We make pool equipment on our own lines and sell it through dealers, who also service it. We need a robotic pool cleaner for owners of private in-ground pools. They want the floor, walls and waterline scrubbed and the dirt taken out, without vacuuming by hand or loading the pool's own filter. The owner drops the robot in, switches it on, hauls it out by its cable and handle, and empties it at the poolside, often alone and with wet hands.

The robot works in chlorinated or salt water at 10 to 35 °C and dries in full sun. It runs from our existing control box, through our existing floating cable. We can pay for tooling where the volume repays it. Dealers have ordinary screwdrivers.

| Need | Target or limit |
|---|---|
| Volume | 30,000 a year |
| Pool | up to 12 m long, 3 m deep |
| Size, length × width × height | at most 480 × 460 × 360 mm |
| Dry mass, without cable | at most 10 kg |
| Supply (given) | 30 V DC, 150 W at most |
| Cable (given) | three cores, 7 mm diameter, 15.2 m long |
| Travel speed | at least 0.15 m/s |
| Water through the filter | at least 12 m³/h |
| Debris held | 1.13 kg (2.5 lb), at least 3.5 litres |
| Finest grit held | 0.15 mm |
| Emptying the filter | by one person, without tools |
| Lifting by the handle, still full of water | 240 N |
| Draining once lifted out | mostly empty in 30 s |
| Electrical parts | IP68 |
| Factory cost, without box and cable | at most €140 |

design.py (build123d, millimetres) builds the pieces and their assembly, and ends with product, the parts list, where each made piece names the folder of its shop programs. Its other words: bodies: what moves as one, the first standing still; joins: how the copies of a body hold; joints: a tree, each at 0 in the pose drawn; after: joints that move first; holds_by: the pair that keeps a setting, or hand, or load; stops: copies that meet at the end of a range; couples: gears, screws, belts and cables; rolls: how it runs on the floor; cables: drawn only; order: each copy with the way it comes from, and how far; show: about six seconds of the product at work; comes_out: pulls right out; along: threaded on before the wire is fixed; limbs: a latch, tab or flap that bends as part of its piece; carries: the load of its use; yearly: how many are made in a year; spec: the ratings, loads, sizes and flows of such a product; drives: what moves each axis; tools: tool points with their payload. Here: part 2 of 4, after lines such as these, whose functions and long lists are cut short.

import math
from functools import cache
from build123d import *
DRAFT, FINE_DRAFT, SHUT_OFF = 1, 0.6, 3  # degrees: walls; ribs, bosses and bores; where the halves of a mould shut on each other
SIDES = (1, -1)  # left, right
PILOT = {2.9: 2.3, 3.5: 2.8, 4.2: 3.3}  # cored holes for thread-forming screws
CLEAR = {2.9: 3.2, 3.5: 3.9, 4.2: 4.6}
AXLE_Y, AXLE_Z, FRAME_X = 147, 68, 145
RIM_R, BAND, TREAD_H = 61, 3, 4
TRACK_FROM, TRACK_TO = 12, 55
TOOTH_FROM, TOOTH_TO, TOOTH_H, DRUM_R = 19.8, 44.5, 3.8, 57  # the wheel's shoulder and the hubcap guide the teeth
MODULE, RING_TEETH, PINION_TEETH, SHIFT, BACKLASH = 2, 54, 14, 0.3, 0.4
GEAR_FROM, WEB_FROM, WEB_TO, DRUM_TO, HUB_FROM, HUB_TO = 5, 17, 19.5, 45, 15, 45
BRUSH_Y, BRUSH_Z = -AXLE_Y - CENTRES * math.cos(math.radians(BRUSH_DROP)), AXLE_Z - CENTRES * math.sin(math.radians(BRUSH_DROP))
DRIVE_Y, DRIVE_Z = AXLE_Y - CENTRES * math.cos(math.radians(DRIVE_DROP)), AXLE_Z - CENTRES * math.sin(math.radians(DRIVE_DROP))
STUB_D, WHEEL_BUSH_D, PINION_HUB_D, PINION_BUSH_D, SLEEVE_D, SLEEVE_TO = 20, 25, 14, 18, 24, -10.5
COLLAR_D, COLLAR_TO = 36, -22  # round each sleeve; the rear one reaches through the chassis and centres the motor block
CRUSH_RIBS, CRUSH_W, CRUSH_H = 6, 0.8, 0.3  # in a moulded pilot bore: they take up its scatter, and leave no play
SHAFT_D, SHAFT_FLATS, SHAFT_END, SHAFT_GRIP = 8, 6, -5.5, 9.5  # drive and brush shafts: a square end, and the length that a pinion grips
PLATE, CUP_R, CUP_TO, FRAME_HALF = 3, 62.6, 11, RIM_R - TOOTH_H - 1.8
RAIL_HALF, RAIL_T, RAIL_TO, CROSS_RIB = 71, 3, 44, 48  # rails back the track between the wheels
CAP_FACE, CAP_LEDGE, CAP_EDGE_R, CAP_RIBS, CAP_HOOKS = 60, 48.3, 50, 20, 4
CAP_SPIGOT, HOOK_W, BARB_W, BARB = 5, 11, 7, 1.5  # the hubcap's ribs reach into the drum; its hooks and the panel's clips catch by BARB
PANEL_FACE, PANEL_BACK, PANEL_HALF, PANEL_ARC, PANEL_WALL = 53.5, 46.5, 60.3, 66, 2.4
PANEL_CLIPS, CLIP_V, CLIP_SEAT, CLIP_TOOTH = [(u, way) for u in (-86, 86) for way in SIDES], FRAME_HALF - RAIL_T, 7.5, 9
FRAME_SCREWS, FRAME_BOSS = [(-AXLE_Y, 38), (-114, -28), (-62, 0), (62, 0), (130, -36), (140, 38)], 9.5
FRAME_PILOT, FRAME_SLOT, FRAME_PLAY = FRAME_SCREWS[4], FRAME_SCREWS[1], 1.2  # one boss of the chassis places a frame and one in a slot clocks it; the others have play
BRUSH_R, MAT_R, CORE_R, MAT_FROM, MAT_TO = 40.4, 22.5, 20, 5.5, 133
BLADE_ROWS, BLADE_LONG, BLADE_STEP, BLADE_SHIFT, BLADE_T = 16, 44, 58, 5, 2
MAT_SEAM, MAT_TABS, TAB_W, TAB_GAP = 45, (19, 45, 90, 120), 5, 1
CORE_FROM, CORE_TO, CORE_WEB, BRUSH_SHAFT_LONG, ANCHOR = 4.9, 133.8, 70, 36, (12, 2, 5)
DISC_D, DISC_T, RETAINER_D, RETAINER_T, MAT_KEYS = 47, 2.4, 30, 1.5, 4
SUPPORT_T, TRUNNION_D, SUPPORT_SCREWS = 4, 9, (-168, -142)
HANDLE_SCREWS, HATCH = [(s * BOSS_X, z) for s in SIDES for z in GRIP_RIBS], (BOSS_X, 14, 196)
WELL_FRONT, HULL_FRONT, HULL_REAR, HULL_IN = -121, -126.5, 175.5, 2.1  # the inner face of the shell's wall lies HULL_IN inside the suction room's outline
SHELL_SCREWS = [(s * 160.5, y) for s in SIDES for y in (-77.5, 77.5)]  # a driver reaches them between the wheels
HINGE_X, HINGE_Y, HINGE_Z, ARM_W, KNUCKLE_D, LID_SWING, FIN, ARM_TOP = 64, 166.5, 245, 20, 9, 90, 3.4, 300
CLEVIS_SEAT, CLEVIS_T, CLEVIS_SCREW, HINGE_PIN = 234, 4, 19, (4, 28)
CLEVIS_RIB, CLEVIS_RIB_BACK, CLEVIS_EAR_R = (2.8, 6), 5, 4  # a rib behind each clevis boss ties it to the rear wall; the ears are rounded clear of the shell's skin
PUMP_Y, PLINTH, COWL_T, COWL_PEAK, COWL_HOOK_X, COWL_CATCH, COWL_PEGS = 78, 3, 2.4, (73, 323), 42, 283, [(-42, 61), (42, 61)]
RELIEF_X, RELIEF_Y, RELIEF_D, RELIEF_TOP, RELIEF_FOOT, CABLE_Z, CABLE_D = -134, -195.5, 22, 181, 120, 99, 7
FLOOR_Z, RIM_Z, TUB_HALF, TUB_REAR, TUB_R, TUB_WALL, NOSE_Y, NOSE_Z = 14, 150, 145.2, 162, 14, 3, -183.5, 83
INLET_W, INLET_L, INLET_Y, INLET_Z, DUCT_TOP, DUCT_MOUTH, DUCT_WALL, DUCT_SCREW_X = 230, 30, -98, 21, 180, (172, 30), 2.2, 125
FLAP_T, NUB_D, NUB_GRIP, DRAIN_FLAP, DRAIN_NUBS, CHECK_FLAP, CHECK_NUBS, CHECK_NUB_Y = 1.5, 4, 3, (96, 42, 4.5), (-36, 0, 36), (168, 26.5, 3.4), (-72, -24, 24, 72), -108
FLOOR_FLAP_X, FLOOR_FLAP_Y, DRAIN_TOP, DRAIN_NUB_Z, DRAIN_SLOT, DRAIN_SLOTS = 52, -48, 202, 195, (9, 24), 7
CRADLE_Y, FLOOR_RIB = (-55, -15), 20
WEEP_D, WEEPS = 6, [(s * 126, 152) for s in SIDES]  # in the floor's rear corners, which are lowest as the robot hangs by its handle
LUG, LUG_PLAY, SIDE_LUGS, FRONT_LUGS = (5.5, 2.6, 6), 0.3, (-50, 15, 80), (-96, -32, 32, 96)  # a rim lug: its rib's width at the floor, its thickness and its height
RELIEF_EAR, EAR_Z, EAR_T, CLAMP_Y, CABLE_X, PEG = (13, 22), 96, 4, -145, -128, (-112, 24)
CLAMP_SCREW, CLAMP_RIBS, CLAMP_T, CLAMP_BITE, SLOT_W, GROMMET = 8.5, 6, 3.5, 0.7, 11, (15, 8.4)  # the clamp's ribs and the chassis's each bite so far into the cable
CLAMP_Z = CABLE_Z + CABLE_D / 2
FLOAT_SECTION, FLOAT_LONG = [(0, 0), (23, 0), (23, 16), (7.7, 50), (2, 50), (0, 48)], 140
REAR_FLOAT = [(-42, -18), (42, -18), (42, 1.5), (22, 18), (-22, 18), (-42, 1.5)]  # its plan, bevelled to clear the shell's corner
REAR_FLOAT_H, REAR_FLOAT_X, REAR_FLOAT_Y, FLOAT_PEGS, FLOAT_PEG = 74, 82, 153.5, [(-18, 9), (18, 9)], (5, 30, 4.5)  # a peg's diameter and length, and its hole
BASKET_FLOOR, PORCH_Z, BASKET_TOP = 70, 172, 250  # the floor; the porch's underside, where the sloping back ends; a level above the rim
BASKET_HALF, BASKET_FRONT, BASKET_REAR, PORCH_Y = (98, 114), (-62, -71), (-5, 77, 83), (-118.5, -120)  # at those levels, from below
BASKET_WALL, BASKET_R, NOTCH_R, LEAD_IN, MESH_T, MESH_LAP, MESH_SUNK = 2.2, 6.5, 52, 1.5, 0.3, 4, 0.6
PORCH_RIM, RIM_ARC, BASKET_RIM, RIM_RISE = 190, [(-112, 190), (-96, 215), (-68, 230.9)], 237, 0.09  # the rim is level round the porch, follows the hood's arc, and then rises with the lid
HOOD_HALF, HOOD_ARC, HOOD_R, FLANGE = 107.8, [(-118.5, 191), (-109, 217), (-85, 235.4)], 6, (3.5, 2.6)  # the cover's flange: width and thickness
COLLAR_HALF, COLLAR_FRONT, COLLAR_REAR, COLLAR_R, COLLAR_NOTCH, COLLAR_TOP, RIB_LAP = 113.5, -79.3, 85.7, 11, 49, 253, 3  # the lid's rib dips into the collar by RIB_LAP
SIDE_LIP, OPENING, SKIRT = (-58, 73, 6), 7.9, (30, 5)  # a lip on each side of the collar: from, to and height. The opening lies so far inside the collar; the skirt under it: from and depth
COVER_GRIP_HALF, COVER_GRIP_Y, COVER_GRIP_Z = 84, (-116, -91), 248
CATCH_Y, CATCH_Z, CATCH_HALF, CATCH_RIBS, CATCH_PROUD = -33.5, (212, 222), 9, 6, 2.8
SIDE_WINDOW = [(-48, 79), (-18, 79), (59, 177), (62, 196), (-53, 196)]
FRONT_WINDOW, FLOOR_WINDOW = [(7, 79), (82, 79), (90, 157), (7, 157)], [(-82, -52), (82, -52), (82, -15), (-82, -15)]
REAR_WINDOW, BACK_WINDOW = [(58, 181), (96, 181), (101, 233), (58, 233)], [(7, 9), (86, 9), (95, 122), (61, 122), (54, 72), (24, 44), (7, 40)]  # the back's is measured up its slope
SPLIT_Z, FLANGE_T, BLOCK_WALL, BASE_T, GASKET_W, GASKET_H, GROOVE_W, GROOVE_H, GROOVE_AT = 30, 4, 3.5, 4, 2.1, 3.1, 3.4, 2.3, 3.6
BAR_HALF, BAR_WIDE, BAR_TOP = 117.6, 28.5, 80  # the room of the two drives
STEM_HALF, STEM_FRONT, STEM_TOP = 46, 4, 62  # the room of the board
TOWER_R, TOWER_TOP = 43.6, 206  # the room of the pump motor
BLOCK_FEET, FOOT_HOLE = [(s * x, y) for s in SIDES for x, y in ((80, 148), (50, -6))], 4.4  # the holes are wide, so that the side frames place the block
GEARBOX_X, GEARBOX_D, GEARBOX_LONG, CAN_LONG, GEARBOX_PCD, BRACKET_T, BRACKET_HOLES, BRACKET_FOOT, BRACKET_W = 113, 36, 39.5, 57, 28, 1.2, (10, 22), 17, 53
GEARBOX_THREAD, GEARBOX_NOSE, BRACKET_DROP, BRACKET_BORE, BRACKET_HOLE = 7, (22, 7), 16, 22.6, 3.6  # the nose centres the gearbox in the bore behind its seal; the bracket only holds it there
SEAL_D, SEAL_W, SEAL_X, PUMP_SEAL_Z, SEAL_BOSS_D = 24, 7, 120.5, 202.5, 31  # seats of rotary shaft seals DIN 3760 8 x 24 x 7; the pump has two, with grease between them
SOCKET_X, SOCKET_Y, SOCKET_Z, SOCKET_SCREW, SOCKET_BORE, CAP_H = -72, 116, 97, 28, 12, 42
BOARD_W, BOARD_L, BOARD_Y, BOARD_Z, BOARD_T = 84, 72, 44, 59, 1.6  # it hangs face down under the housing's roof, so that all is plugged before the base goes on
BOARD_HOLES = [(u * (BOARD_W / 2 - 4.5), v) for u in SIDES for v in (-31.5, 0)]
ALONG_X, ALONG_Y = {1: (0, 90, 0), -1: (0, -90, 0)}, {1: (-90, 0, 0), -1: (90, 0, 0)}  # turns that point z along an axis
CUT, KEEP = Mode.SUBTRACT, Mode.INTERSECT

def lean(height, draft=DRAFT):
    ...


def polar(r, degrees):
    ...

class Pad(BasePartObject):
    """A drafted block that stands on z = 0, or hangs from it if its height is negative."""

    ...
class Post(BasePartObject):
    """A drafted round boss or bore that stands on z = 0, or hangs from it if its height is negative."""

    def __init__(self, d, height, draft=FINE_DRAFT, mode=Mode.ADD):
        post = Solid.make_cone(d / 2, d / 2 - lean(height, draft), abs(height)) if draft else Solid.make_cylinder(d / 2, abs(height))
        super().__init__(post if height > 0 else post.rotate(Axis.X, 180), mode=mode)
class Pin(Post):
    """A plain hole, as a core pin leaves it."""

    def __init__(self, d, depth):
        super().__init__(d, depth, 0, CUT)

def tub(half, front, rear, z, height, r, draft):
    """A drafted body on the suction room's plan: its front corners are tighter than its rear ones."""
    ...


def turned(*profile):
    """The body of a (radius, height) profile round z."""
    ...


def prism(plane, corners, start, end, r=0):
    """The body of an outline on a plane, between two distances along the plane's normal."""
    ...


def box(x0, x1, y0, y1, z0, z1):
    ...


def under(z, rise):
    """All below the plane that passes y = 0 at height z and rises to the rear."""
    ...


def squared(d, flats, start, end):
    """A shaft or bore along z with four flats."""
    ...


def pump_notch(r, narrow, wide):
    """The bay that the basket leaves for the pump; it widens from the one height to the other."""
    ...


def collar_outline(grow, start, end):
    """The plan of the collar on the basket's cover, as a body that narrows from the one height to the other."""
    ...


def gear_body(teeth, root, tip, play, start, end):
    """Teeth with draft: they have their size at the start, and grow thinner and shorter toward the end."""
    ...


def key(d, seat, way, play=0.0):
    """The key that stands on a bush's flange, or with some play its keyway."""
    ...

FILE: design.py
def make_hubcap():
    seat, wall, spigot_r = DRUM_TO, 2.2, DRUM_R - 1.9
    with BuildPart() as cap:
        with BuildSketch(Plane.XZ):
            with BuildLine():
                RadiusArc((0, CAP_FACE - 1.8), (10, CAP_FACE), -29)
                Polyline((10, CAP_FACE), (25, CAP_FACE), (34.6, CAP_FACE - 2.6), (34.8, CAP_FACE - 3.4), (36, CAP_FACE - 3.6), (36.2, CAP_FACE - 3), (CAP_EDGE_R - BARB - 0.9, CAP_LEDGE + 2), (CAP_EDGE_R - BARB - 0.5, CAP_LEDGE),
                         (CAP_EDGE_R, CAP_LEDGE), (CAP_EDGE_R + 0.05, seat), (0, seat), (0, CAP_FACE - 1.8))
            make_face()
        revolve(axis=Axis.Z)
        add(turned((DRUM_R - 1.5, seat), (RIM_R - 0.5, seat), (RIM_R - 0.7, TRACK_TO - 1.5), (RIM_R - 2.6, TRACK_TO - 1.5), (RIM_R - 2.9, seat + 2), (DRUM_R - 1.5, seat + 2)))
        with BuildPart() as rib:
            with Locations((49.5, 0, seat)):
                Pad(20, 2, 12)
            add(prism(Plane.XZ, [(39, seat), (60, seat), (60, TRACK_TO - 2), (39, TRACK_TO + 0.8)], -3, 3), mode=KEEP)
            with BuildPart() as spigot:
                with Locations((spigot_r - 4, 0, seat)):
                    Pad(8, 2, -CAP_SPIGOT)
                chamfer(spigot.edges().filter_by(Axis.Y).group_by(Axis.Z)[0].sort_by(Axis.X)[-1], 1)
            with PolarLocations(0, CAP_RIBS, 180 / CAP_RIBS):
                add(rib.part, mode=Mode.REPLACE)
        add(turned((0, seat), (CAP_EDGE_R - 3, seat), (CAP_EDGE_R - 3.8, CAP_LEDGE + 0.4), (35, CAP_FACE - 5.5), (24.6, CAP_FACE - wall), (11, CAP_FACE - wall), (5, CAP_FACE - 3.6), (0, CAP_FACE - 4)), mode=CUT)
    return cap.part


def panel_body(inset=0.0):
    """The side panel as a solid: slightly crowned, with a wide bevel toward each wheel."""
    with BuildPart() as body:
        with BuildSketch(Plane.YZ):
            half, back, face = PANEL_HALF - inset, PANEL_BACK - inset, PANEL_FACE - inset
            with BuildLine():
                Polyline((half - 1.2, face - 2), (half - 0.1, face - 3.2), (half, back), (-half, back), (0.1 - half, face - 3.2), (1.2 - half, face - 2))
                ThreePointArc((1.2 - half, face - 2), (0, face), (half - 1.2, face - 2))
            make_face()
        extrude(amount=113 - inset, both=True, taper=0)
        with Locations((0, 0, PANEL_BACK - inset - 1)):
            Pad(2 * (113 - inset), 140, 12, draft=8, mode=KEEP)
        with Locations((AXLE_Y, 0), (-AXLE_Y, 0)):
            r = PANEL_ARC + inset
            add(turned((0, 40), (r - 0.2, 40), (r, PANEL_BACK + 2 - 0.8 * inset), (r + 3, PANEL_FACE - 2.6 - 0.9 * inset), (r + 10, PANEL_FACE + 0.2 - inset), (0, PANEL_FACE + 0.2 - inset)), mode=CUT)
    return body.part


def clip_window(u, way):
    with BuildPart() as window:
        with Locations(Location((u, way * (CLIP_V + 1), CLIP_SEAT + 2.2), ALONG_Y[-way])):
            Pad(CLIP_TOOTH + 1, 4.6, 5)
    return window.part


def make_panel():
    root, foot = PANEL_FACE - 2.6, CLIP_SEAT - 4
    with BuildPart() as panel:
        add(panel_body())
        add(panel_body(PANEL_WALL), mode=CUT)
        with BuildPart():  # legs that stand on the side frame, between its rails and its cross ribs
            with Locations((0, 0, PANEL_FACE - 2.2)):
                with GridLocations(2 * CROSS_RIB - 5, 0, 2, 1):
                    legs = Pad(2.4, 2 * CLIP_V + 0.5, PLATE - PANEL_FACE + 2.2, draft=0.52)
            chamfer(legs.edges().filter_by(Axis.X).group_by(Axis.Z)[0], 2)
        for u, way in PANEL_CLIPS:  # each has a window for a tooth of the frame; a blade under the track presses it free
            with Locations((u, way * (CLIP_V - 1.4), root)):
                Pad(CLIP_TOOTH + 7, 3.2, foot - root, draft=0.52)
            add(clip_window(u, way), mode=CUT)
    return panel.part


def seal_boss_r(x):
    """The radius of the motor block's seal boss, x from the centre line."""
    return SEAL_BOSS_D / 2 - lean(x - BAR_HALF, FINE_DRAFT)


def make_side_frame():
    """The left one."""
    stub = lambda z: STUB_D / 2 - lean(z - HUB_FROM, FINE_DRAFT)
    pinions, axles, end = [(BRUSH_Y, BRUSH_Z - AXLE_Z), (DRIVE_Y, DRIVE_Z - AXLE_Z)], [(AXLE_Y, 0), (-AXLE_Y, 0)], HUB_TO + 0.3
    thrust, reach, edge = HUB_FROM - 1.7, MODULE * RING_TEETH / 2 - 3, CLIP_V + RAIL_T / 2
    with BuildPart() as frame:
        with BuildSketch():
            Rectangle(2 * AXLE_Y, 2 * FRAME_HALF)
            with Locations(*axles):
                Circle(CUP_R)
        extrude(amount=PLATE)
        with Locations((0, 0, PLATE)):
            with GridLocations(0, 2 * edge, 1, 2):
                Pad(2 * 115, RAIL_T, CUP_TO - PLATE, draft=0.52)
                Pad(2 * RAIL_HALF, RAIL_T, RAIL_TO - PLATE, draft=0.52)
            with GridLocations(2 * CROSS_RIB, 0, 2, 1):
                Pad(2.4, 2 * edge, 20)
            with GridLocations(CROSS_RIB + AXLE_Y - CUP_R + 1, 0, 2, 1):
                Pad(AXLE_Y - CUP_R + 1 - CROSS_RIB, 2.4, CUP_TO - PLATE - 0.5)
        with BuildPart() as spokes:  # they carry each stub's root out to the screws, and end just inside the ring gear
            with Locations(*[(x, y, PLATE) for x, y in axles]):
                with PolarLocations((STUB_D / 2 + reach) / 2, 12):
                    Pad(reach - STUB_D / 2 + 1, 2.4, FRAME_BOSS)
            with Locations(*pinions):
                Post(MODULE * (PINION_TEETH + 4), WEB_FROM, mode=CUT)
        with Locations(*[(x, y, PLATE) for x, y in FRAME_SCREWS]):
            Post(15, FRAME_BOSS)
        with Locations(*axles):
            add(turned((CUP_R - 2.1, PLATE), (CUP_R, PLATE), (CUP_R - 0.15, CUP_TO), (CUP_R - 1.95, CUP_TO)))
            add(turned((0, PLATE), (15, PLATE), (14.8, thrust), (stub(thrust), thrust), (stub(end - 0.6), end - 0.6), (stub(end) - 0.6, end), (0, end)))
            add(turned((0, 0), (11.6, 0), (11.4, thrust - 4.5), (10.2, thrust - 3.3), (8, thrust - 3.3), (7, thrust - 2.3), (6.7, end - 3), (4.3, end - 3), (4.1, end - 19), (0, end - 19)), mode=CUT)
            with Locations((0, 0, end)):
                Pin(PILOT[4.2], -17)
        for at, collar in zip(pinions, (SLEEVE_TO, COLLAR_TO)):
            with Locations(at):
                mouth = seal_boss_r(FRAME_X + COLLAR_TO) + CRUSH_H
                add(turned((mouth - lean(COLLAR_TO, FINE_DRAFT), 0), (COLLAR_D / 2, 0), (COLLAR_D / 2 - lean(collar, FINE_DRAFT), collar + 0.5), (COLLAR_D / 2 - 0.7, collar), (mouth + 0.6, collar),
                           (mouth - lean(COLLAR_TO - collar, FINE_DRAFT), collar + 0.8)))
        with Locations(pinions[1]):
            with PolarLocations(0, CRUSH_RIBS):
                tip = lambda z: (seal_boss_r(FRAME_X + z) + 0.03, z)
                add(prism(Plane.XZ, [tip(0), (mouth + 0.4, 0), (mouth + 0.4, COLLAR_TO + 0.6), tip(COLLAR_TO + 1.8)], -CRUSH_W / 2, CRUSH_W / 2))
        with Locations(*pinions):
            Post(SLEEVE_D, SLEEVE_TO)
            with Locations((0, 0, PLATE)):
                Post(PINION_BUSH_D, SLEEVE_TO - PLATE, mode=CUT)
            add(key(PINION_BUSH_D, PLATE, -1, 0.2), mode=CUT)
        for at in FRAME_SCREWS:
            with Locations(at):
                if at == FRAME_SLOT:
                    Pad(9.5 + FRAME_PLAY, 9.5, FRAME_BOSS, 4.7, mode=CUT)
                else:
                    Post(9.5 + FRAME_PLAY * (at != FRAME_PILOT), FRAME_BOSS, mode=CUT)
                Pin(CLEAR[4.2] + 0.7 * (at != FRAME_PILOT), FRAME_BOSS + PLATE)
        for u, way in PANEL_CLIPS:  # teeth for the panel's clips, each over a window
            tooth = [(CLIP_V + 1, CLIP_SEAT), (CLIP_V - BARB - 0.2, CLIP_SEAT), (CLIP_V - BARB - 0.2, CLIP_SEAT + 0.6), (CLIP_V + 0.1, CUP_TO), (CLIP_V + 1, CUP_TO)]
            add(prism(Plane.YZ, [(way * v, z) for v, z in tooth], u - CLIP_TOOTH / 2, u + CLIP_TOOTH / 2))
            add(box(u - CLIP_TOOTH / 2 - 1, u + CLIP_TOOTH / 2 + 1, way * CLIP_V, way * (CLIP_V - 3), 0, PLATE), mode=CUT)
    return frame.part


def make_right_frame():
    with BuildPart() as frame:
        mirror(make_side_frame(), Plane.YZ)
    return frame.part


def bush(bore, outer, flange, seat, end):
    """A flanged and keyed bush that tapers from the flange's seat to its end, 0.05 tight in its hole."""
    way, less = math.copysign(1, end - seat), lean(end - seat, FINE_DRAFT)
    back, r, shaft = seat - way * 1.5, outer / 2 + 0.025, bore / 2 + 0.15
    with BuildPart() as part:
        add(turned((shaft + 0.4, back), (flange / 2, back), (flange / 2, seat), (r, seat), (r - less, end - way * 0.5), (r - less - 0.5, end), (shaft - less, end), (shaft, back + way * 0.4)))
        add(key(outer, seat, way))
    return part.part


def make_wheel_bush():
    return bush(STUB_D, WHEEL_BUSH_D, 30, HUB_FROM, HUB_TO)


def make_pinion_bush():
    return bush(PINION_HUB_D, PINION_BUSH_D, 23, PLATE, SLEEVE_TO + 0.5)


def make_retainer():
    with BuildPart() as retainer:
        with BuildSketch():
            Circle(RETAINER_D / 2)
            Circle(CLEAR[4.2] / 2, mode=CUT)
        extrude(amount=RETAINER_T)
    return retainer.part


def make_pinion():
    """Drives a rear wheel's ring gear, or is driven by a front wheel's. Its hub runs in a bush, which takes the side load off the shaft."""
    pitch, back, face, mouth = MODULE * PINION_TEETH / 2, GEAR_FROM + 0.2, WEB_FROM - 0.9, SHAFT_END - SHAFT_GRIP
    with BuildPart() as pinion:
        add(gear_body(PINION_TEETH, pitch - MODULE * (1.25 - SHIFT), pitch + MODULE * (0.9 + SHIFT), -BACKLASH / 2, back, face))
        with Locations((0, 0, back)):
            Post(PINION_HUB_D, mouth - back)
        chamfer(pinion.edges().group_by(Axis.Z)[0], 0.5)
        add(turned((6.8, face), (7, back + 2.6), (9.5, back + 2.6), (9.7, face)), mode=CUT)
        with Locations((0, 0, face)):
            Post(8.7, SHAFT_END + 3 - face, mode=CUT)
            Pin(4.3, SHAFT_END - face)
        with Locations((0, 0, mouth)):  # the square bore is snug at its floor
            Pad(SHAFT_FLATS + 0.18, SHAFT_FLATS + 0.18, SHAFT_GRIP, 0.5, 0.52, CUT)
    return pinion.part


def shaft_body():
    """The brush shaft's outside: four flats, and a groove into which the brush's core is moulded."""
    r, (at, wide, root) = SHAFT_D / 2, ANCHOR
    with BuildPart() as body:
        add(turned((0, 0), (r - 0.5, 0), (r, 0.5), (r, at), (root / 2, at), (root / 2, at + wide), (r, at + wide), (r, BRUSH_SHAFT_LONG - 0.5), (r - 0.5, BRUSH_SHAFT_LONG), (0, BRUSH_SHAFT_LONG)))
        add(squared(SHAFT_D + 2, SHAFT_FLATS, 0, BRUSH_SHAFT_LONG), mode=KEEP)
    return body.part


def make_brush_shaft():
    with BuildPart() as shaft:
        add(shaft_body())
        with Locations((0, 0, BRUSH_SHAFT_LONG)):
            Pin(4, -11)
            Pin(3.3, -14)
    return shaft.part


def make_brush_core():
    seat, hub_end = FRAME_X + SHAFT_END - BRUSH_SHAFT_LONG, FRAME_X + SHAFT_END - SHAFT_GRIP - 0.4
    with BuildPart() as core:
        for end, hub in ((CORE_FROM, CORE_FROM), (CORE_TO, hub_end)):
            with Locations((0, 0, CORE_WEB)):
                Post(2 * CORE_R, end - CORE_WEB)
                with PolarLocations(CORE_R - 0.5, MAT_KEYS):
                    Pad(2.8, 4.2, end - CORE_WEB, draft=0.52)
            with Locations((0, 0, end)):
                Post(2 * CORE_R - 4.6, CORE_WEB - end + math.copysign(1.2, end - CORE_WEB), mode=CUT)
            with Locations((0, 0, CORE_WEB)):
                Post(15, hub - CORE_WEB, 0.52)
                with PolarLocations(12.5, 4, 45):
                    Pad(13, 2.4, 0.85 * (hub - CORE_WEB), draft=0.52)
        with Locations((0, 0, CORE_FROM)):
            Post(TRUNNION_D + 0.25, seat - 2.4 - CORE_FROM, 0.52, CUT)
        with Locations((0, 0, seat)):
            add(shaft_body(), mode=CUT)
    return core.part


def make_thrust_disc():
    with BuildPart() as disc:
        add(turned((TRUNNION_D / 2 + 0.15, 0), (DISC_D / 2, 0), (DISC_D / 2, DISC_T - 0.6), (DISC_D / 2 - 0.6, DISC_T), (TRUNNION_D / 2 + 0.15, DISC_T)))
    return disc.part


def make_centre_support():
    top, bosses = NOSE_Z - BRUSH_Z, [y - BRUSH_Y for y in SUPPORT_SCREWS]
    with BuildPart() as support:
        with BuildSketch():
            Circle(DISC_D / 2)
            Polygon((-8, 0), (21, -10), (bosses[1] + 2, top - 18), (bosses[1] + 2, top), (bosses[0] - 2, top), (-8, 20), align=None)
        extrude(amount=SUPPORT_T / 2, both=True)
        for s in SIDES:
            with Locations((0, 0, s * SUPPORT_T / 2)):
                Post(TRUNNION_D, s * 15)
            with Locations((0, 0, s * (SUPPORT_T / 2 + 15))):
                Post(4, -s * 15.8, mode=CUT)
        with Locations(*[Location((u, top, 0), ALONG_Y[-1]) for u in bosses]):
            add(turned((0, 0), (4, 0), (4, 14), (1.5, 16), (0, 16)))
            Pin(PILOT[3.5], 14.4)
    return support.part


def blade_spans(row):
    """Where the blades of one row begin and end: the rows step sideways and back, as chevrons."""
    shift = BLADE_SHIFT * abs(row - BLADE_ROWS / 2)
    spans = [(max(start, MAT_FROM), min(start + BLADE_LONG, MAT_TO)) for k in range(-1, 3) for start in [shift - 3 + k * BLADE_STEP]]
    return [(a, b) for a, b in spans if b - a > 7]


def make_brush_mat():
    """Wraps round the core: four tabs of one edge are pulled through slots in the other edge's lip."""
    lip, slit, strap = BLADE_T / 2, BLADE_T / 2 + TAB_GAP, (MAT_R + TAB_GAP, MAT_R + TAB_GAP + 2.5)
    row_turn = lambda row: Rot(0, 0, MAT_SEAM + row * 360 / BLADE_ROWS)
    with BuildPart() as slots:
        add(box(CORE_R - 2, MAT_R + 1, -slit, -lip, 0, 2 * MAT_TO))
        for z in MAT_TABS:
            add(box(MAT_R, strap[1] + TAB_GAP, -slit, slit, z - TAB_W / 2 - TAB_GAP, z + TAB_W / 2 + TAB_GAP))
    with BuildPart() as tabs:
        for z in MAT_TABS:
            add(prism(Plane.XY, [(MAT_R - 2, -slit), (strap[0], -slit), (strap[0], slit + 5), (strap[1], slit + 5), (strap[1], -slit - 1.5), (MAT_R - 2, -slit - 5)], z - TAB_W / 2, z + TAB_W / 2))
            add(prism(Plane.YZ, [(slit, z - TAB_W - 1), (slit + 1.5, z - TAB_W - 1), (slit + 4, z), (slit + 1.5, z + TAB_W + 1), (slit, z + TAB_W + 1)], *strap))
    with BuildPart() as mat:
        add(turned((CORE_R - 0.7, MAT_FROM), (MAT_R, MAT_FROM), (MAT_R, MAT_TO), (CORE_R - 0.7, MAT_TO)))
        with PolarLocations(CORE_R - 0.4, MAT_KEYS):
            Box(2.4, 4, 2 * MAT_TO + 2, mode=CUT)
        blades = [row_turn(0) * box(MAT_R - 1, strap[1] + 4, -lip, lip, MAT_FROM, MAT_TO)]
        for row in range(BLADE_ROWS):
            for a, b in blade_spans(row):
                blades.append(row_turn(row) * prism(Plane.XZ, [(MAT_R - 1, a), (BRUSH_R - 1.5, a), (BRUSH_R, a + 1.5), (BRUSH_R, b - 1.5), (BRUSH_R - 1.5, b), (MAT_R - 1, b)], -lip, lip))
        add(blades)
        add(row_turn(0) * slots.part, mode=CUT)
        add(row_turn(0) * tabs.part)
        for row, heights in ((7.5, (15, 74, 121)), (-1.5, (27, 85))):
            with Locations(*[row_turn(row) * Location((CORE_R - 2, 0, z), ALONG_X[1]) for z in heights]):
                Pin(3.6, 6)
    return mat.part


def relief_way():
    """The cable's way through the strain relief: down the stem, and round the foot to the rear."""
    r, bend = CABLE_D / 2 + 0.2, RELIEF_FOOT - CABLE_Z
    with BuildPart() as stem:
        with Locations((0, 0, RELIEF_FOOT + 3)):
            Post(2 * r + 5.6, 120, 0)
    with BuildPart() as foot:
        with BuildSketch(Plane.YZ):
            with BuildLine():
                RadiusArc((-r, RELIEF_FOOT), (bend, CABLE_Z - r), -bend - r)
                Polyline((bend, CABLE_Z - r), (90, CABLE_Z - r), (90, RELIEF_FOOT + 3), (-r, RELIEF_FOOT + 3), (-r, RELIEF_FOOT))
            make_face()
        extrude(amount=r, both=True)
    return stem.part, foot.part

def make_strain_relief():
    r = RELIEF_D / 2
    with BuildPart() as relief:
        for z, y, wide, long in ((90, 7, 3, 4), (95, 4.2, 6.8, 6.8), (104, 1.4, 9.8, 9.6), (113, 0.2, r, r - 0.2), (RELIEF_FOOT - 0.4, 0, r + 0.3, r)):
            with BuildSketch(Plane.XY.offset(z)):
                with Locations((0, y)):
                    Ellipse(wide + 0.01, long)
        loft()
        add(turned((0, RELIEF_FOOT - 1), (r - 0.6, RELIEF_FOOT - 1), (r - 0.6, RELIEF_FOOT + 0.4), (r, RELIEF_FOOT + 0.6), (r - 0.6, RELIEF_TOP - 1), (r - 1.6, RELIEF_TOP), (0, RELIEF_TOP)))
        add(prism(Plane.YZ, [(4, CABLE_Z - 6.5), (27, CABLE_Z - 6.5), (27, EAR_Z + EAR_T + 3), (17, RELIEF_FOOT - 3), (4, RELIEF_FOOT - 3)], -6.5, 6.5))  # the neck in the chassis's slot
        add(box(6, RELIEF_EAR[0] + 5, RELIEF_EAR[1] - 5, RELIEF_EAR[1] + 5, EAR_Z, EAR_Z + EAR_T))
        with Locations((*RELIEF_EAR, EAR_Z)):
            Pin(CLEAR[3.5], EAR_T)
        for k, z in enumerate((134, 142, 150, 157, 164, 170)):  # slots, front and back in turn
            with BuildSketch(Plane.YZ):
                with Locations(((-1) ** (k + 1) * 11, z)):
                    SlotOverall(17, 4.2)
            extrude(amount=r + 1, both=True, mode=CUT)
        for way in relief_way():
            add(way, mode=CUT)
    return relief.part


# ---- The lid's hinge ----

def make_clevis():
    """Carries one hinge pin under the shell's rear rim. Its origin is the pivot."""
    seat = CLEVIS_SEAT - HINGE_Z
    with BuildPart() as clevis:
        with Locations((0, 0, seat - CLEVIS_T)):
            Pad(2 * CLEVIS_SCREW + 9, 11.2, CLEVIS_T, 2)
        with Locations(*[(s * (ARM_W / 2 + 2), 0, seat) for s in SIDES]):
            Pad(4.2, 10.8, 5 - seat)
        fillet(clevis.edges().group_by(Axis.Z)[-1].filter_by(Axis.X), CLEVIS_EAR_R)
        with Locations(Location((-ARM_W, 0, 0), ALONG_X[1])):
            Pin(HINGE_PIN[0] + 0.25, 2 * ARM_W)
        with Locations(*[(s * CLEVIS_SCREW, 0, seat - CLEVIS_T) for s in SIDES]):
            Pin(CLEAR[3.5], CLEVIS_T)
    return clevis.part


# ---- Chassis, duct, flaps and floats ----

def flap_seats():
    """Where the drain flaps lie: z points through the wall, y from the nubs to the free edge."""
    slope = math.tan(math.radians(FINE_DRAFT))
    rear = Plane((0, HULL_REAR - slope * (DRAIN_NUB_Z - RIM_Z), DRAIN_NUB_Z), x_dir=(-1, 0, 0), z_dir=(0, -1, -slope))
    return [Location((s * FLOOR_FLAP_X, FLOOR_FLAP_Y, FLOOR_Z)) for s in SIDES] + [rear.location]


def drain_holes(seat, depth):
    with BuildPart() as holes:
        with Locations(seat * Location((0, 0, -depth))):
            with Locations(*[(u, 0) for u in DRAIN_NUBS]):
                Post(NUB_D + 0.2, depth + 3.6, 0)
            with Locations((0, 6 + DRAIN_SLOT[1] / 2)):
                with GridLocations(DRAIN_SLOT[0] + 3, 0, DRAIN_SLOTS, 1):
                    Pad(*DRAIN_SLOT, depth + 3.6, 3, 0)
    return holes.part


def nose_relief():
    """What the shell's chin and recess, and the cable's neck, take off the top of the chassis's nose."""
    with BuildPart() as relief:
        add(prism(Plane.YZ, [(NOSE_Y - 60, 126), (NOSE_Y + 4, 126), (-150, RIM_Z + 1), (NOSE_Y - 60, RIM_Z + 1)], -220, 220))
        with Locations((0, NOSE_Y - 20, RIM_Z + 1)):
            Pad(204, 56, 107 - RIM_Z, draft=5)
        with Locations((RELIEF_X, NOSE_Y - 4, RIM_Z + 1)):
            Pad(19.6, 24, CABLE_Z - 6.6 - RIM_Z - 1, draft=SHUT_OFF)
    return relief.part


def cable_slot():
    """The slot in the suction room's front wall: the cable is laid in from above, with its plug and cap on."""
    with BuildPart() as slot:
        with Locations((CABLE_X, HULL_FRONT + 1.4, RIM_Z + 1)):
            Pad(SLOT_W + 1.2, 12, CABLE_Z - SLOT_W / 2 - RIM_Z - 1)
    return slot.part


def make_grommet():
    """Slides down the slot round the cable; the shell's wall holds it down."""
    middle, foot = HULL_FRONT + 1.4, CABLE_Z - GROMMET[0] / 2
    with BuildPart() as grommet:
        add(box(CABLE_X - GROMMET[0] / 2, CABLE_X + GROMMET[0] / 2, middle - GROMMET[1] / 2, middle + GROMMET[1] / 2, foot, RIM_Z))
        wall = [(middle + s * (1.2 + lean(RIM_Z - z)), z) for s, z in ((-1, RIM_Z), (1, RIM_Z), (1, foot), (-1, foot))]
        add(prism(Plane.YZ, wall, CABLE_X - 10, CABLE_X + 10) - cable_slot(), mode=CUT)
        with Locations(Location((CABLE_X, middle - 6, CABLE_Z), ALONG_Y[1])):
            Pin(CABLE_D, 12)
    return grommet.part


def rear_floats():
    return [Location((s * REAR_FLOAT_X, REAR_FLOAT_Y, RIM_Z)) for s in SIDES]


def chassis_rooms(grow=0.0):
    """The suction room and the flooded nose; their walls meet their floors in a round."""
    half, floor = TUB_HALF - TUB_WALL + grow, TUB_WALL - grow
    with BuildPart() as nose:
        with Locations((0, (NOSE_Y + TUB_WALL + HULL_FRONT + 0.3) / 2, RIM_Z)):
            Pad(2 * half, HULL_FRONT + 0.3 - NOSE_Y - TUB_WALL + 2 * grow, NOSE_Z + floor - RIM_Z, 3, DRAFT)
        fillet(nose.edges().group_by(Axis.Z)[0], TUB_WALL / 2)
    with BuildPart() as rooms:
        add(tub(half, HULL_FRONT + floor - 0.5, TUB_REAR - floor, RIM_Z, FLOOR_Z + floor - RIM_Z, TUB_R - floor, DRAFT))
        fillet(rooms.edges().group_by(Axis.Z)[0], TUB_WALL / 2 + grow)
        add(nose.part)
    return rooms.part


def clamp_screws():
    return [(CABLE_X + s * CLAMP_SCREW, CLAMP_Y) for s in SIDES]


def make_cable_clamp():
    """Anchors the cable, by which the robot is hauled in: screwed home, its two ribs squeeze the jacket by a fifth against those of the chassis."""
    with BuildPart() as clamp:
        Pad(2 * CLAMP_SCREW + 8.6, CLAMP_RIBS + 5, CLAMP_T, 3)
        with GridLocations(0, CLAMP_RIBS, 1, 2):
            Pad(2 * CLAMP_SCREW - 8, 2.4, -CLAMP_BITE, draft=20)
        with GridLocations(2 * CLAMP_SCREW, 0, 2, 1):
            Pin(CLEAR[3.5], CLAMP_T)
    return clamp.part


def rim_lug():
    """A rib up the chassis's wall that ends in a lug with a lead-in; +x points into the suction room."""
    (wide, thick, high), deep = LUG, RIM_Z - FLOOR_Z - TUB_WALL + 0.5
    with BuildPart() as lug:
        add(prism(Plane.XZ, [(lean(deep), -deep), (0, 0), (lean(high / 3), high / 3), (thick / 2, high), (thick, high), (thick + lean(deep + high, 0.52), -deep)], -wide, wide))
        with Locations((0, 0, -deep)):
            Pad(4 * thick, wide, deep + high, draft=0.52, mode=KEEP)
    return lug.part


def make_chassis():
    floor, nose = FLOOR_Z + TUB_WALL, NOSE_Z + TUB_WALL
    ledge = [(TUB_HALF - 5, -122), (168, -112), (168, 103), (149, 160), (143, 172), (131, HULL_REAR + 2)]
    short_bosses = [(RELIEF_X + RELIEF_EAR[0], RELIEF_Y + RELIEF_EAR[1], EAR_Z), *[(x, y, CLAMP_Z) for x, y in clamp_screws()]]
    with BuildPart() as cradle:  # ribs on which the basket stands
        with Locations(*[(s * 90, y, floor - 1) for s in SIDES for y in CRADLE_Y]):
            Pad(42, 3.2, 84, draft=0.52)
        with Locations((0, CRADLE_Y[1], floor - 1)):  # stiffens the floor against the suction
            Pad(2 * (TUB_HALF - 4), 3.2, FLOOR_RIB + 1, draft=0.52)
        add(basket_body((BASKET_FLOOR, PORCH_Z), -0.4), mode=CUT)
    with BuildPart() as chassis:
        add(tub(TUB_HALF, HULL_FRONT, TUB_REAR, RIM_Z, FLOOR_Z - RIM_Z, TUB_R, DRAFT))
        fillet(chassis.edges().group_by(Axis.Z)[0], 1.5 * TUB_WALL)
        with Locations((0, NOSE_Y + 40, RIM_Z)):
            Pad(2 * TUB_HALF, 80, NOSE_Z - RIM_Z, 4.5, DRAFT)
        add(prism(Plane.XY, ledge + [(-x, y) for x, y in ledge[::-1]], RIM_Z - 3, RIM_Z))
        add(chassis_rooms(), mode=CUT)
        add(nose_relief(), mode=CUT)
        with Locations((0, HULL_REAR - 1.9, RIM_Z)):  # the wall of the rear drain
            Pad(DRAIN_FLAP[0] + 11.6, 3.8, DRAIN_TOP - RIM_Z)
        with Locations(*[(s * HATCH[0], HULL_FRONT + 1.25, RIM_Z) for s in SIDES]):  # tabs that close the shell's two hatches
            Pad(HATCH[1] - 0.4, 2.4, HATCH[2] - 0.3 - RIM_Z, draft=0.52)
        with Locations((0, INLET_Y, floor - 1)):  # the inlet lies in a shallow step of the floor
            Pad(INLET_W + 41.5, INLET_L + 18, INLET_Z - floor + 1, 6, 5)
        with Locations((0, INLET_Y, FLOOR_Z)):
            Pad(INLET_W + 35, INLET_L + 12, INLET_Z - TUB_WALL - FLOOR_Z, 4, 5, CUT)
            Pad(INLET_W, INLET_L, INLET_Z - FLOOR_Z, 6, mode=CUT)
            with GridLocations(2 * DUCT_SCREW_X, 0, 2, 1):
                Pin(CLEAR[3.5], INLET_Z - FLOOR_Z)
        add(cradle.part)
        with Locations(*[Location((s * (TUB_HALF - HULL_IN - LUG_PLAY), y, RIM_Z), 90 + 90 * s) for s in SIDES for y in SIDE_LUGS],
                       *[Location((x, HULL_FRONT + HULL_IN + LUG_PLAY, RIM_Z), 90) for x in FRONT_LUGS]):  # they keep the shell's wall on the rim against the suction
            add(rim_lug())
        with Locations((0, 0, RIM_Z)):  # the floats lie between these ribs
            with GridLocations(2 * TUB_HALF + 9.4, FLOAT_LONG + 2.6, 2, 2):
                Pad(8, 2.4, 30)
        with Locations(*rear_floats()):
            with Locations(*FLOAT_PEGS):
                Post(*FLOAT_PEG[:2], 0.52)
        with Locations((*PEG, floor)):  # the cable's slack lies round this peg
            Post(35, 36)
            with Locations((0, 0, 36)):
                Post(30, -36, mode=CUT)
        with Locations(*[(x, y, floor) for x, y in BLOCK_FEET]):
            Post(8, SPLIT_Z - BASE_T - floor)
        with Locations((CABLE_X, CLAMP_Y, nose)):  # the cable clamp's lower jaws, and its tie to the side wall
            with GridLocations(0, CLAMP_RIBS, 1, 2):
                Pad(2 * CLAMP_SCREW - 2, 2.4, CABLE_Z - CABLE_D / 2 + CLAMP_BITE - nose)
            with Locations((-CLAMP_SCREW - 4, 0)):
                Pad(4, 5, CLAMP_Z - 0.5 - nose)
        for x, y, top in short_bosses:
            with Locations((x, y, top)):
                Post(7.7, nose - top, -FINE_DRAFT)
                Pin(PILOT[3.5], -13)
        with Locations(*[(x, y, SPLIT_Z - BASE_T) for x, y in BLOCK_FEET]):
            Pin(PILOT[3.5], -9.8)
        for s in SIDES:
            with Locations(*[Location((s * (FRAME_X - 2.6), u, AXLE_Z + v), ALONG_X[s]) for u, v in FRAME_SCREWS]):
                Post(9.4, FRAME_BOSS + 2.6)
            with Locations(*[Location((s * (FRAME_X + FRAME_BOSS), u, AXLE_Z + v), ALONG_X[s]) for u, v in FRAME_SCREWS]):
                Pin(PILOT[4.2], -FRAME_BOSS - 2)
            with Locations(Location((s * (FRAME_X - 6), DRIVE_Y, DRIVE_Z), ALONG_X[s])):
                Pin(COLLAR_D + 0.4, 6)
        with Locations(*[(x, y, RIM_Z) for x, y in SHELL_SCREWS]):
            Pin(CLEAR[4.2], -3)
        with Locations(*[(0, y, NOSE_Z) for y in SUPPORT_SCREWS]):
            Pin(CLEAR[3.5], TUB_WALL)
        with Locations(*[(x, -150, NOSE_Z) for x in (-96, -64, -32, 32, 64, 96)]):  # the nose floods and drains through these
            Pin(8, TUB_WALL)
        with Locations(*[(x, y, FLOOR_Z) for x, y in WEEPS]):  # the bay behind the floor's rib drains through these
            Pin(WEEP_D, TUB_WALL)
        add(cable_slot(), mode=CUT)
        for seat in flap_seats():
            add(drain_holes(seat, 1), mode=CUT)
    return chassis.part


def duct_body(inset=0.0):
    rows = [(INLET_Z, INLET_W + 2 * DUCT_WALL, INLET_L + 2 * DUCT_WALL), (110, 190, 32), (DUCT_TOP - NUB_GRIP * inset / DUCT_WALL, *DUCT_MOUTH)]
    with BuildPart() as body:
        for z, wide, long in rows:
            with BuildSketch(Plane((0, INLET_Y, z))):
                RectangleRounded(wide - 2 * inset, long - 2 * inset, 8 - inset)
        loft(ruled=True)
    return body.part


def make_duct():
    with BuildPart() as duct:
        add(duct_body())
        chamfer(duct.edges().group_by(Axis.Z)[-1], LEAD_IN, 2 * LEAD_IN, reference=duct.faces().sort_by(Axis.Z)[-1])
        with Locations((0, INLET_Y, INLET_Z)):
            Pad(INLET_W + 32, INLET_L + 12, 2.6, 6)
            with GridLocations(2 * DUCT_SCREW_X, 0, 2, 1):
                Post(8, 14)
                Pin(PILOT[3.5], 12)
        add(duct_body(DUCT_WALL), mode=CUT)
        with Locations((0, INLET_Y + 3, DUCT_TOP)):
            Pad(DUCT_MOUTH[0] - 12, 18, -NUB_GRIP, 4, 0, CUT)
        with Locations(*[(x, CHECK_NUB_Y, DUCT_TOP) for x in CHECK_NUBS]):
            Pin(NUB_D + 0.2, -NUB_GRIP)
    return duct.part


def flap(width, length, margin, nubs):
    """A rubber leaf under z = 0, with barbed nubs along one edge that are pulled through the wall."""
    with BuildPart() as leaf:
        with Locations((0, length / 2 - margin)):
            Pad(width, length, -FLAP_T, 7, 0)
        with Locations(*[(u, 0) for u in nubs]):
            add(turned((0, 0), (NUB_D / 2, 0), (NUB_D / 2, NUB_GRIP + 0.3), (NUB_D / 2 + 0.6, NUB_GRIP + 0.3), (NUB_D / 2 + 0.6, NUB_GRIP + 0.8), (1, NUB_GRIP + 4), (0, NUB_GRIP + 4)))
    return leaf.part


def make_drain_flap():
    return flap(*DRAIN_FLAP, DRAIN_NUBS)


def make_check_flap():
    return flap(*CHECK_FLAP, CHECK_NUBS)


def make_float():
    with BuildPart() as block:
        with BuildSketch():
            Polygon(*FLOAT_SECTION, align=None)
        extrude(amount=FLOAT_LONG / 2, both=True)
    return block.part


def make_rear_float():
    """Lifts the centre of buoyancy above the centre of mass, and trims the robot to about 0.5 kg under water."""
    with BuildPart() as block:
        with BuildSketch():
            Polygon(*REAR_FLOAT, align=None)
        extrude(amount=REAR_FLOAT_H)
        with Locations(*FLOAT_PEGS):
            Pin(FLOAT_PEG[2], FLOAT_PEG[1] + 2)
    return block.part


# ---- Filter basket ----

def between(z, levels, sizes):
    """A size at a height, on the straight line through its values at two levels."""
    return sizes[0] + (sizes[1] - sizes[0]) * (z - levels[0]) / (levels[1] - levels[0])


def basket_body(heights, inset=0.0, porch=False):
    """The basket between two heights: its hopper, or its upper part with the porch."""
    levels, front, rear = ((PORCH_Z, BASKET_TOP), PORCH_Y, BASKET_REAR[1:]) if porch else ((BASKET_FLOOR, PORCH_Z), BASKET_FRONT, BASKET_REAR[:2])
    slant = math.hypot(1, (rear[1] - rear[0]) / (levels[1] - levels[0]))
    with BuildPart() as body:
        for z in heights:
            ahead, behind = between(z, levels, front) + inset, between(z, levels, rear) - inset * slant
            with BuildSketch(Plane((0, (ahead + behind) / 2, z))):
                RectangleRounded(2 * (between(z, (BASKET_FLOOR, BASKET_TOP), BASKET_HALF) - inset), behind - ahead, BASKET_R - inset)
        loft(ruled=True)
    return body.part


def basket_room(inset):
    """The basket's outer body, or that body less a wall: it holds 4 litres."""
    with BuildPart() as room:
        add(basket_body((BASKET_FLOOR + inset, PORCH_Z + inset / 3), inset))
        if inset:  # the hopper's mouth, behind the porch's floor
            add(basket_body((PORCH_Z + inset / 3, PORCH_Z + inset), inset, True) & basket_body((PORCH_Z - 5, PORCH_Z + 5), inset).fuse(box(-120, 120, 0, 100, PORCH_Z - 5, PORCH_Z + 5)))
        add(basket_body((PORCH_Z + inset, BASKET_TOP), inset, True))
        add(pump_notch(NOTCH_R + inset, BASKET_TOP, BASKET_FLOOR), mode=CUT)
    return room.part


def under_rim(over=0.0):
    """All below the basket's rim, or below a skin that lies on it."""
    (y0, z0), (y1, z1), (y2, z2) = RIM_ARC
    arc = [(y0 - 0.7 * over, z0 + over), (y1 - 0.74 * over, z1 + 0.68 * over), (y2 - 0.2 * over, z2 + over)]
    with BuildPart() as below:
        with BuildSketch(Plane.YZ):
            with BuildLine():
                ThreePointArc(*arc)
                Polyline(arc[2], (200, arc[2][1] + RIM_RISE * (200 - arc[2][0])), (200, 0), (-200, 0), (-200, PORCH_RIM + over), arc[0])
            make_face()
        extrude(amount=200, both=True)
    return below.part


def windows():
    """Each filter panel's outline, and its place on the basket's outer face; z points outward."""
    slope = lambda sizes, low, high: (sizes[1] - sizes[0]) / (high - low)
    side, ahead, back, rear = slope(BASKET_HALF, BASKET_FLOOR, BASKET_TOP), slope(BASKET_FRONT, BASKET_FLOOR, PORCH_Z), slope(BASKET_REAR, BASKET_FLOOR, PORCH_Z), slope(BASKET_REAR[1:], PORCH_Z, BASKET_TOP)
    wall = lambda origin, across, out, level: Plane(origin, x_dir=across, z_dir=out).location * Location((0, -level, 0))
    return {"side": [(SIDE_WINDOW, s, wall((s * BASKET_HALF[0], 0, BASKET_FLOOR), (0, s, 0), (s, 0, -side), BASKET_FLOOR)) for s in SIDES],
            "front": [(FRONT_WINDOW, s, wall((0, BASKET_FRONT[0], BASKET_FLOOR), (1, 0, 0), (0, -1, ahead), BASKET_FLOOR)) for s in SIDES],
            "floor": [(FLOOR_WINDOW, -1, wall((0, 0, BASKET_FLOOR), (-1, 0, 0), (0, 0, -1), 0))],
            "back": [(BACK_WINDOW, s, wall((0, BASKET_REAR[0], BASKET_FLOOR), (-1, 0, 0), (0, 1, -back), 0)) for s in SIDES],
            "rear": [(REAR_WINDOW, s, wall((0, BASKET_REAR[1], PORCH_Z), (-1, 0, 0), (0, 1, -rear), PORCH_Z)) for s in SIDES]}


def window_cut(corners, hand, place, reach=1):
    """A window, with the rebate in which its panel is welded from outside. Both run level through a wall, as their slide leaves them."""
    out = Plane(place)
    shear = 0 if corners is FLOOR_WINDOW else -out.z_dir.Z / out.y_dir.Z
    corners = [(hand * u, v) for u, v in corners][::hand]
    with BuildPart() as window:
        for z, less in ((0, 0), (-BASKET_WALL - 1, 0.1)):
            with BuildSketch(Plane((0, z * shear, z))):
                Polygon(*corners, align=None)
                offset(amount=-4, kind=Kind.INTERSECTION)
                offset(amount=4 - less)
        loft(ruled=True)
        add(Solid.extrude(Location((0, 0, -MESH_SUNK)) * mesh_outline(corners, MESH_LAP + 0.4).face(), Vector(0, shear, 1) * (MESH_SUNK + reach)))
    return place * window.part


def catch_window(side, reach):
    return box(side * (HOOD_HALF - 2), side * (HOOD_HALF + reach), CATCH_Y - CATCH_HALF - 0.5, CATCH_Y + CATCH_HALF + 0.5, CATCH_Z[0] - 0.5, CATCH_Z[1] + 0.2)


def make_basket():
    with BuildPart() as basket:
        add(basket_room(0))
        add(basket_room(BASKET_WALL), mode=CUT)
        add(under_rim(), mode=KEEP)
        for panels in windows().values():
            add([window_cut(*window) for window in panels], mode=CUT)
        add(box(-3, 3, FLOOR_WINDOW[0][1] - 1, FLOOR_WINDOW[-1][1] + 1, BASKET_FLOOR + MESH_SUNK, BASKET_FLOOR + BASKET_WALL))
        with Locations((0, INLET_Y, PORCH_Z)):  # the duct's chamfered mouth enters here
            Pad(DUCT_MOUTH[0] + 3, DUCT_MOUTH[1] + 1.6, BASKET_WALL, 8.7, 8, CUT)
        add([catch_window(s, 8) for s in SIDES], mode=CUT)
    return basket.part


def hood_body(inset=0.0):
    """The hood that turns the water over from the porch into the basket, or the room under it."""
    (y0, z0), (y1, z1), (y2, z2) = HOOD_ARC
    with BuildPart() as body:
        with BuildSketch(Plane.YZ) as profile:
            with BuildLine():
                arc = [(y0 + inset, z0), (y1 + 0.8 * inset, z1 - 0.6 * inset), (y2 + 0.3 * inset, z2 - inset)]
                ThreePointArc(*arc)
                back = COLLAR_FRONT + 1.5 - inset / 2
                Polyline(arc[2], (back, z2 - inset), (back + 0.7, PORCH_Z), (arc[0][0] - 0.3, PORCH_Z), arc[0])
            make_face()
            fillet([profile.vertices().sort_by_distance((*arc[k], 0))[0] for k in (0, 2)], 20)
        extrude(amount=120, both=True)
        with Locations((0, COLLAR_FRONT, PORCH_Z)):
            Pad(2 * (HOOD_HALF - inset + lean(BASKET_RIM - PORCH_Z, FINE_DRAFT) - 0.2 * bool(inset)), 120, 80, mode=KEEP)
        fillet([edge for edge in body.edges() if abs(edge.center().X) > 100 and edge.center().Y < back - 1 and edge.center().Z > PORCH_Z + 1], HOOD_R - inset)
    return body.part


def cover_opening(grow=0.0):
    """The way through the cover's flange."""
    return collar_outline(grow - OPENING + lean(BASKET_RIM - CATCH_Z[0] + 3, FINE_DRAFT), CATCH_Z[0] - 3, COLLAR_TOP)


def grip_body(inset=0.0):
    """The grip on the hood, or the room for the fingers, which is open to the front."""
    (front, back), half, top = COVER_GRIP_Y, COVER_GRIP_HALF - inset, COVER_GRIP_Z - inset
    with BuildPart() as body:
        for y, less in ((front - 5, 0), (back + 6, lean(back - front + 11))) if inset else ((front - 5, 0), (back + 6, 0)):
            with BuildSketch(Plane.XZ.offset(-y)):
                Polygon((less - half - 0.7, 200), (half + 0.7 - less, 200), (half - less, top - less), (less - half, top - less), align=None)
        loft(ruled=True)
        ahead = [(front - 5, 200), (front - 5, top)] if inset else [(front + 3, 200), (front, top)]
        add(prism(Plane.YZ, [*ahead, (back - inset, top), (back + 4 - inset, top - 16), (back + 4 - inset, 200)], -100, 100), mode=KEEP)
    return body.part


def make_basket_cover():
    with BuildPart() as flange:
        add(collar_outline(FLANGE[0], BASKET_RIM - 20, BASKET_TOP + 2))
        with Locations((0, PORCH_Y[0] + 29, PORCH_RIM)):
            add(prism(Plane.XY, [(-HOOD_HALF - 2.4, -30), (HOOD_HALF + 2.4, -30), (COLLAR_HALF + 0.5, 30), (-COLLAR_HALF - 0.5, 30)], 0, 50, BASKET_R))
        add(under_rim(FLANGE[1]), mode=KEEP)
    with BuildPart() as collar:
        add(collar_outline(0.2, BASKET_RIM - 15, COLLAR_TOP + 20))
        add(collar_outline(0.2 - BASKET_WALL, COLLAR_TOP + 21, BASKET_RIM - 16).cut(under_rim(FLANGE[1])), mode=CUT)
        start, end, high = SIDE_LIP
        top = lambda y, up: (y, COLLAR_TOP + RIM_RISE * y + up)
        lips = prism(Plane.YZ, [top(start, -1), top(start + 9, high), top(end - 1, high), top(end + 1, -1)], -120, 120).cut(box(-100, 100, -100, 100, 200, 300))
        add(under(COLLAR_TOP, RIM_RISE).fuse(lips), mode=KEEP)
    with BuildPart() as hanging:  # the skirt that places the cover's rear, and the two tongues that carry its catches
        add(collar_outline(BASKET_WALL - OPENING + 0.1, BASKET_TOP, CATCH_Z[0] - 1))
        with BuildPart(mode=KEEP):
            add(box(-120, 120, SKIRT[0], 100, 200, 260).cut(under(BASKET_RIM - SKIRT[1], RIM_RISE)))
            with Locations((0, CATCH_Y, BASKET_TOP)):
                Pad(240, 2 * CATCH_HALF + 1, CATCH_Z[0] - 1 - BASKET_TOP)
        add(under_rim(1), mode=KEEP)
    with BuildPart() as cover:
        for part in (flange.part, collar.part, hood_body(), grip_body().cut(grip_body(BASKET_WALL + 0.4))):
            add(part)
        add(under_rim(), mode=CUT)
        add(hanging.part)
        add(hood_body(BASKET_WALL), mode=CUT)
        add(cover_opening(), mode=CUT)
        for s in SIDES:  # ribbed catches
            barb = lambda *profile: [(s * (HOOD_HALF + x), z) for x, z in profile]
            add(prism(Plane.XZ, barb((-1, CATCH_Z[1]), (CATCH_PROUD, CATCH_Z[1]), (CATCH_PROUD, CATCH_Z[1] - 1.4), (-1, CATCH_Z[1] - 1.6)), -CATCH_Y - CATCH_HALF, -CATCH_Y + CATCH_HALF))
            with Locations((0, CATCH_Y)):
                with GridLocations(0, (2 * CATCH_HALF - 1.5) / (CATCH_RIBS - 1), 1, CATCH_RIBS):
                    add(prism(Plane.XZ, barb((-1, CATCH_Z[1] - 1), (CATCH_PROUD, CATCH_Z[1] - 1), (CATCH_PROUD - 0.4, CATCH_Z[1] - 4), (0.3, CATCH_Z[0]), (-1, CATCH_Z[0])), -0.75, 0.75))
    return cover.part


def mesh_outline(window, lap=MESH_LAP):
    with BuildSketch() as outline:
        Polygon(*window, align=None)
        offset(amount=lap)
    return outline.sketch


def mesh(window):
    """A panel of woven 100 micron PP cloth that laps its window; drawn as a plain sheet."""
    with BuildPart() as panel:
        extrude(mesh_outline(window), amount=MESH_T, dir=(0, 0, 1))
    return panel.part


def make_side_mesh():
    return mesh(SIDE_WINDOW)


def make_front_mesh():
    return mesh(FRONT_WINDOW)


def make_floor_mesh():
    return mesh(FLOOR_WINDOW)


def make_back_mesh():
    return mesh(BACK_WINDOW)


def make_rear_mesh():
    return mesh(REAR_WINDOW)


# ---- Sealed motor block ----

def tee(grow, corner=6):
    """The plan of the block's room, grown outward."""
    half = [(STEM_HALF + grow, STEM_FRONT - grow), (STEM_HALF + grow, DRIVE_Y - BAR_WIDE - grow), (BAR_HALF + grow, DRIVE_Y - BAR_WIDE - grow), (BAR_HALF + grow, DRIVE_Y + BAR_WIDE + grow)]
    with BuildSketch() as plan:
        Polygon(*half, *[(-x, y) for x, y in half[::-1]], align=None)
        inner = [v for v in plan.vertices() if abs(v.X) < BAR_HALF and v.Y > STEM_FRONT + 20]
        fillet([v for v in plan.vertices() if v not in inner], corner + grow)
        fillet([v for v in plan.vertices() if abs(abs(v.X) - STEM_HALF - grow) < 0.01 and v.Y > STEM_FRONT + 20], max(9 - grow, 1.5))
    return plan.sketch


def flange_plate(z, thick):
    with BuildPart() as plate:
        extrude(tee(16.4, -7).moved(Location((0, 0, z))), amount=thick, dir=(0, 0, 1))
    return plate.part


def block_body(grow):
    """The block's three rooms, grown by a wall or by nothing."""
    with BuildPart() as body:
        for wide, front, rear, top in ((BAR_HALF, DRIVE_Y - BAR_WIDE, DRIVE_Y + BAR_WIDE, BAR_TOP), (STEM_HALF, STEM_FRONT, DRIVE_Y, STEM_TOP)):
            with BuildPart() as room:
                with Locations((0, (front + rear) / 2, SPLIT_Z)):
                    Pad(2 * (wide + grow), rear - front + 2 * grow, top + grow - SPLIT_Z, 6 + grow, DRAFT)
                fillet(room.edges().group_by(Axis.Z)[-1], 1 + grow)
        with Locations((0, PUMP_Y, SPLIT_Z)):
            Post(2 * (TOWER_R + grow), TOWER_TOP + grow - SPLIT_Z, DRAFT)
    return body.part


def bracket_screws():
    return [(s * (GEARBOX_X - BRACKET_HOLES[0]), DRIVE_Y + v * BRACKET_HOLES[1]) for s in SIDES for v in SIDES]


def round_pump(pcd, first):
    return [(u, PUMP_Y + v) for k in range(4) for u, v in [polar(pcd / 2, first + 90 * k)]]


def cap_screws():
    return [(SOCKET_X + s * SOCKET_SCREW, SOCKET_Y) for s in SIDES]


def board_screws():
    return [(u, BOARD_Y + v) for u, v in BOARD_HOLES]


def seal_seat(seals, bore):
    """The seat for one seal or two, and the bore behind it: one core pin forms both."""
    deep = seals * SEAL_W
    return turned((0, -4), (bore / 2, -4), (bore / 2, 0), (SEAL_D / 2, 0), (SEAL_D / 2, deep - 0.2), (SEAL_D / 2 + 0.4, deep + 0.5), (0, deep + 0.5))


def drive_seat(side):
    """A drive shaft's seal seat; behind it crush ribs centre the gearbox's nose."""
    r = GEARBOX_NOSE[0] / 2
    with BuildPart() as seat:
        add(seal_seat(1, 2 * (r + CRUSH_H)))
        with PolarLocations(0, CRUSH_RIBS):
            add(box(r + 0.02, r + 1, -CRUSH_W / 2, CRUSH_W / 2, -5, 0), mode=CUT)
    return Location((side * SEAL_X, DRIVE_Y, DRIVE_Z), ALONG_X[side]) * seat.part
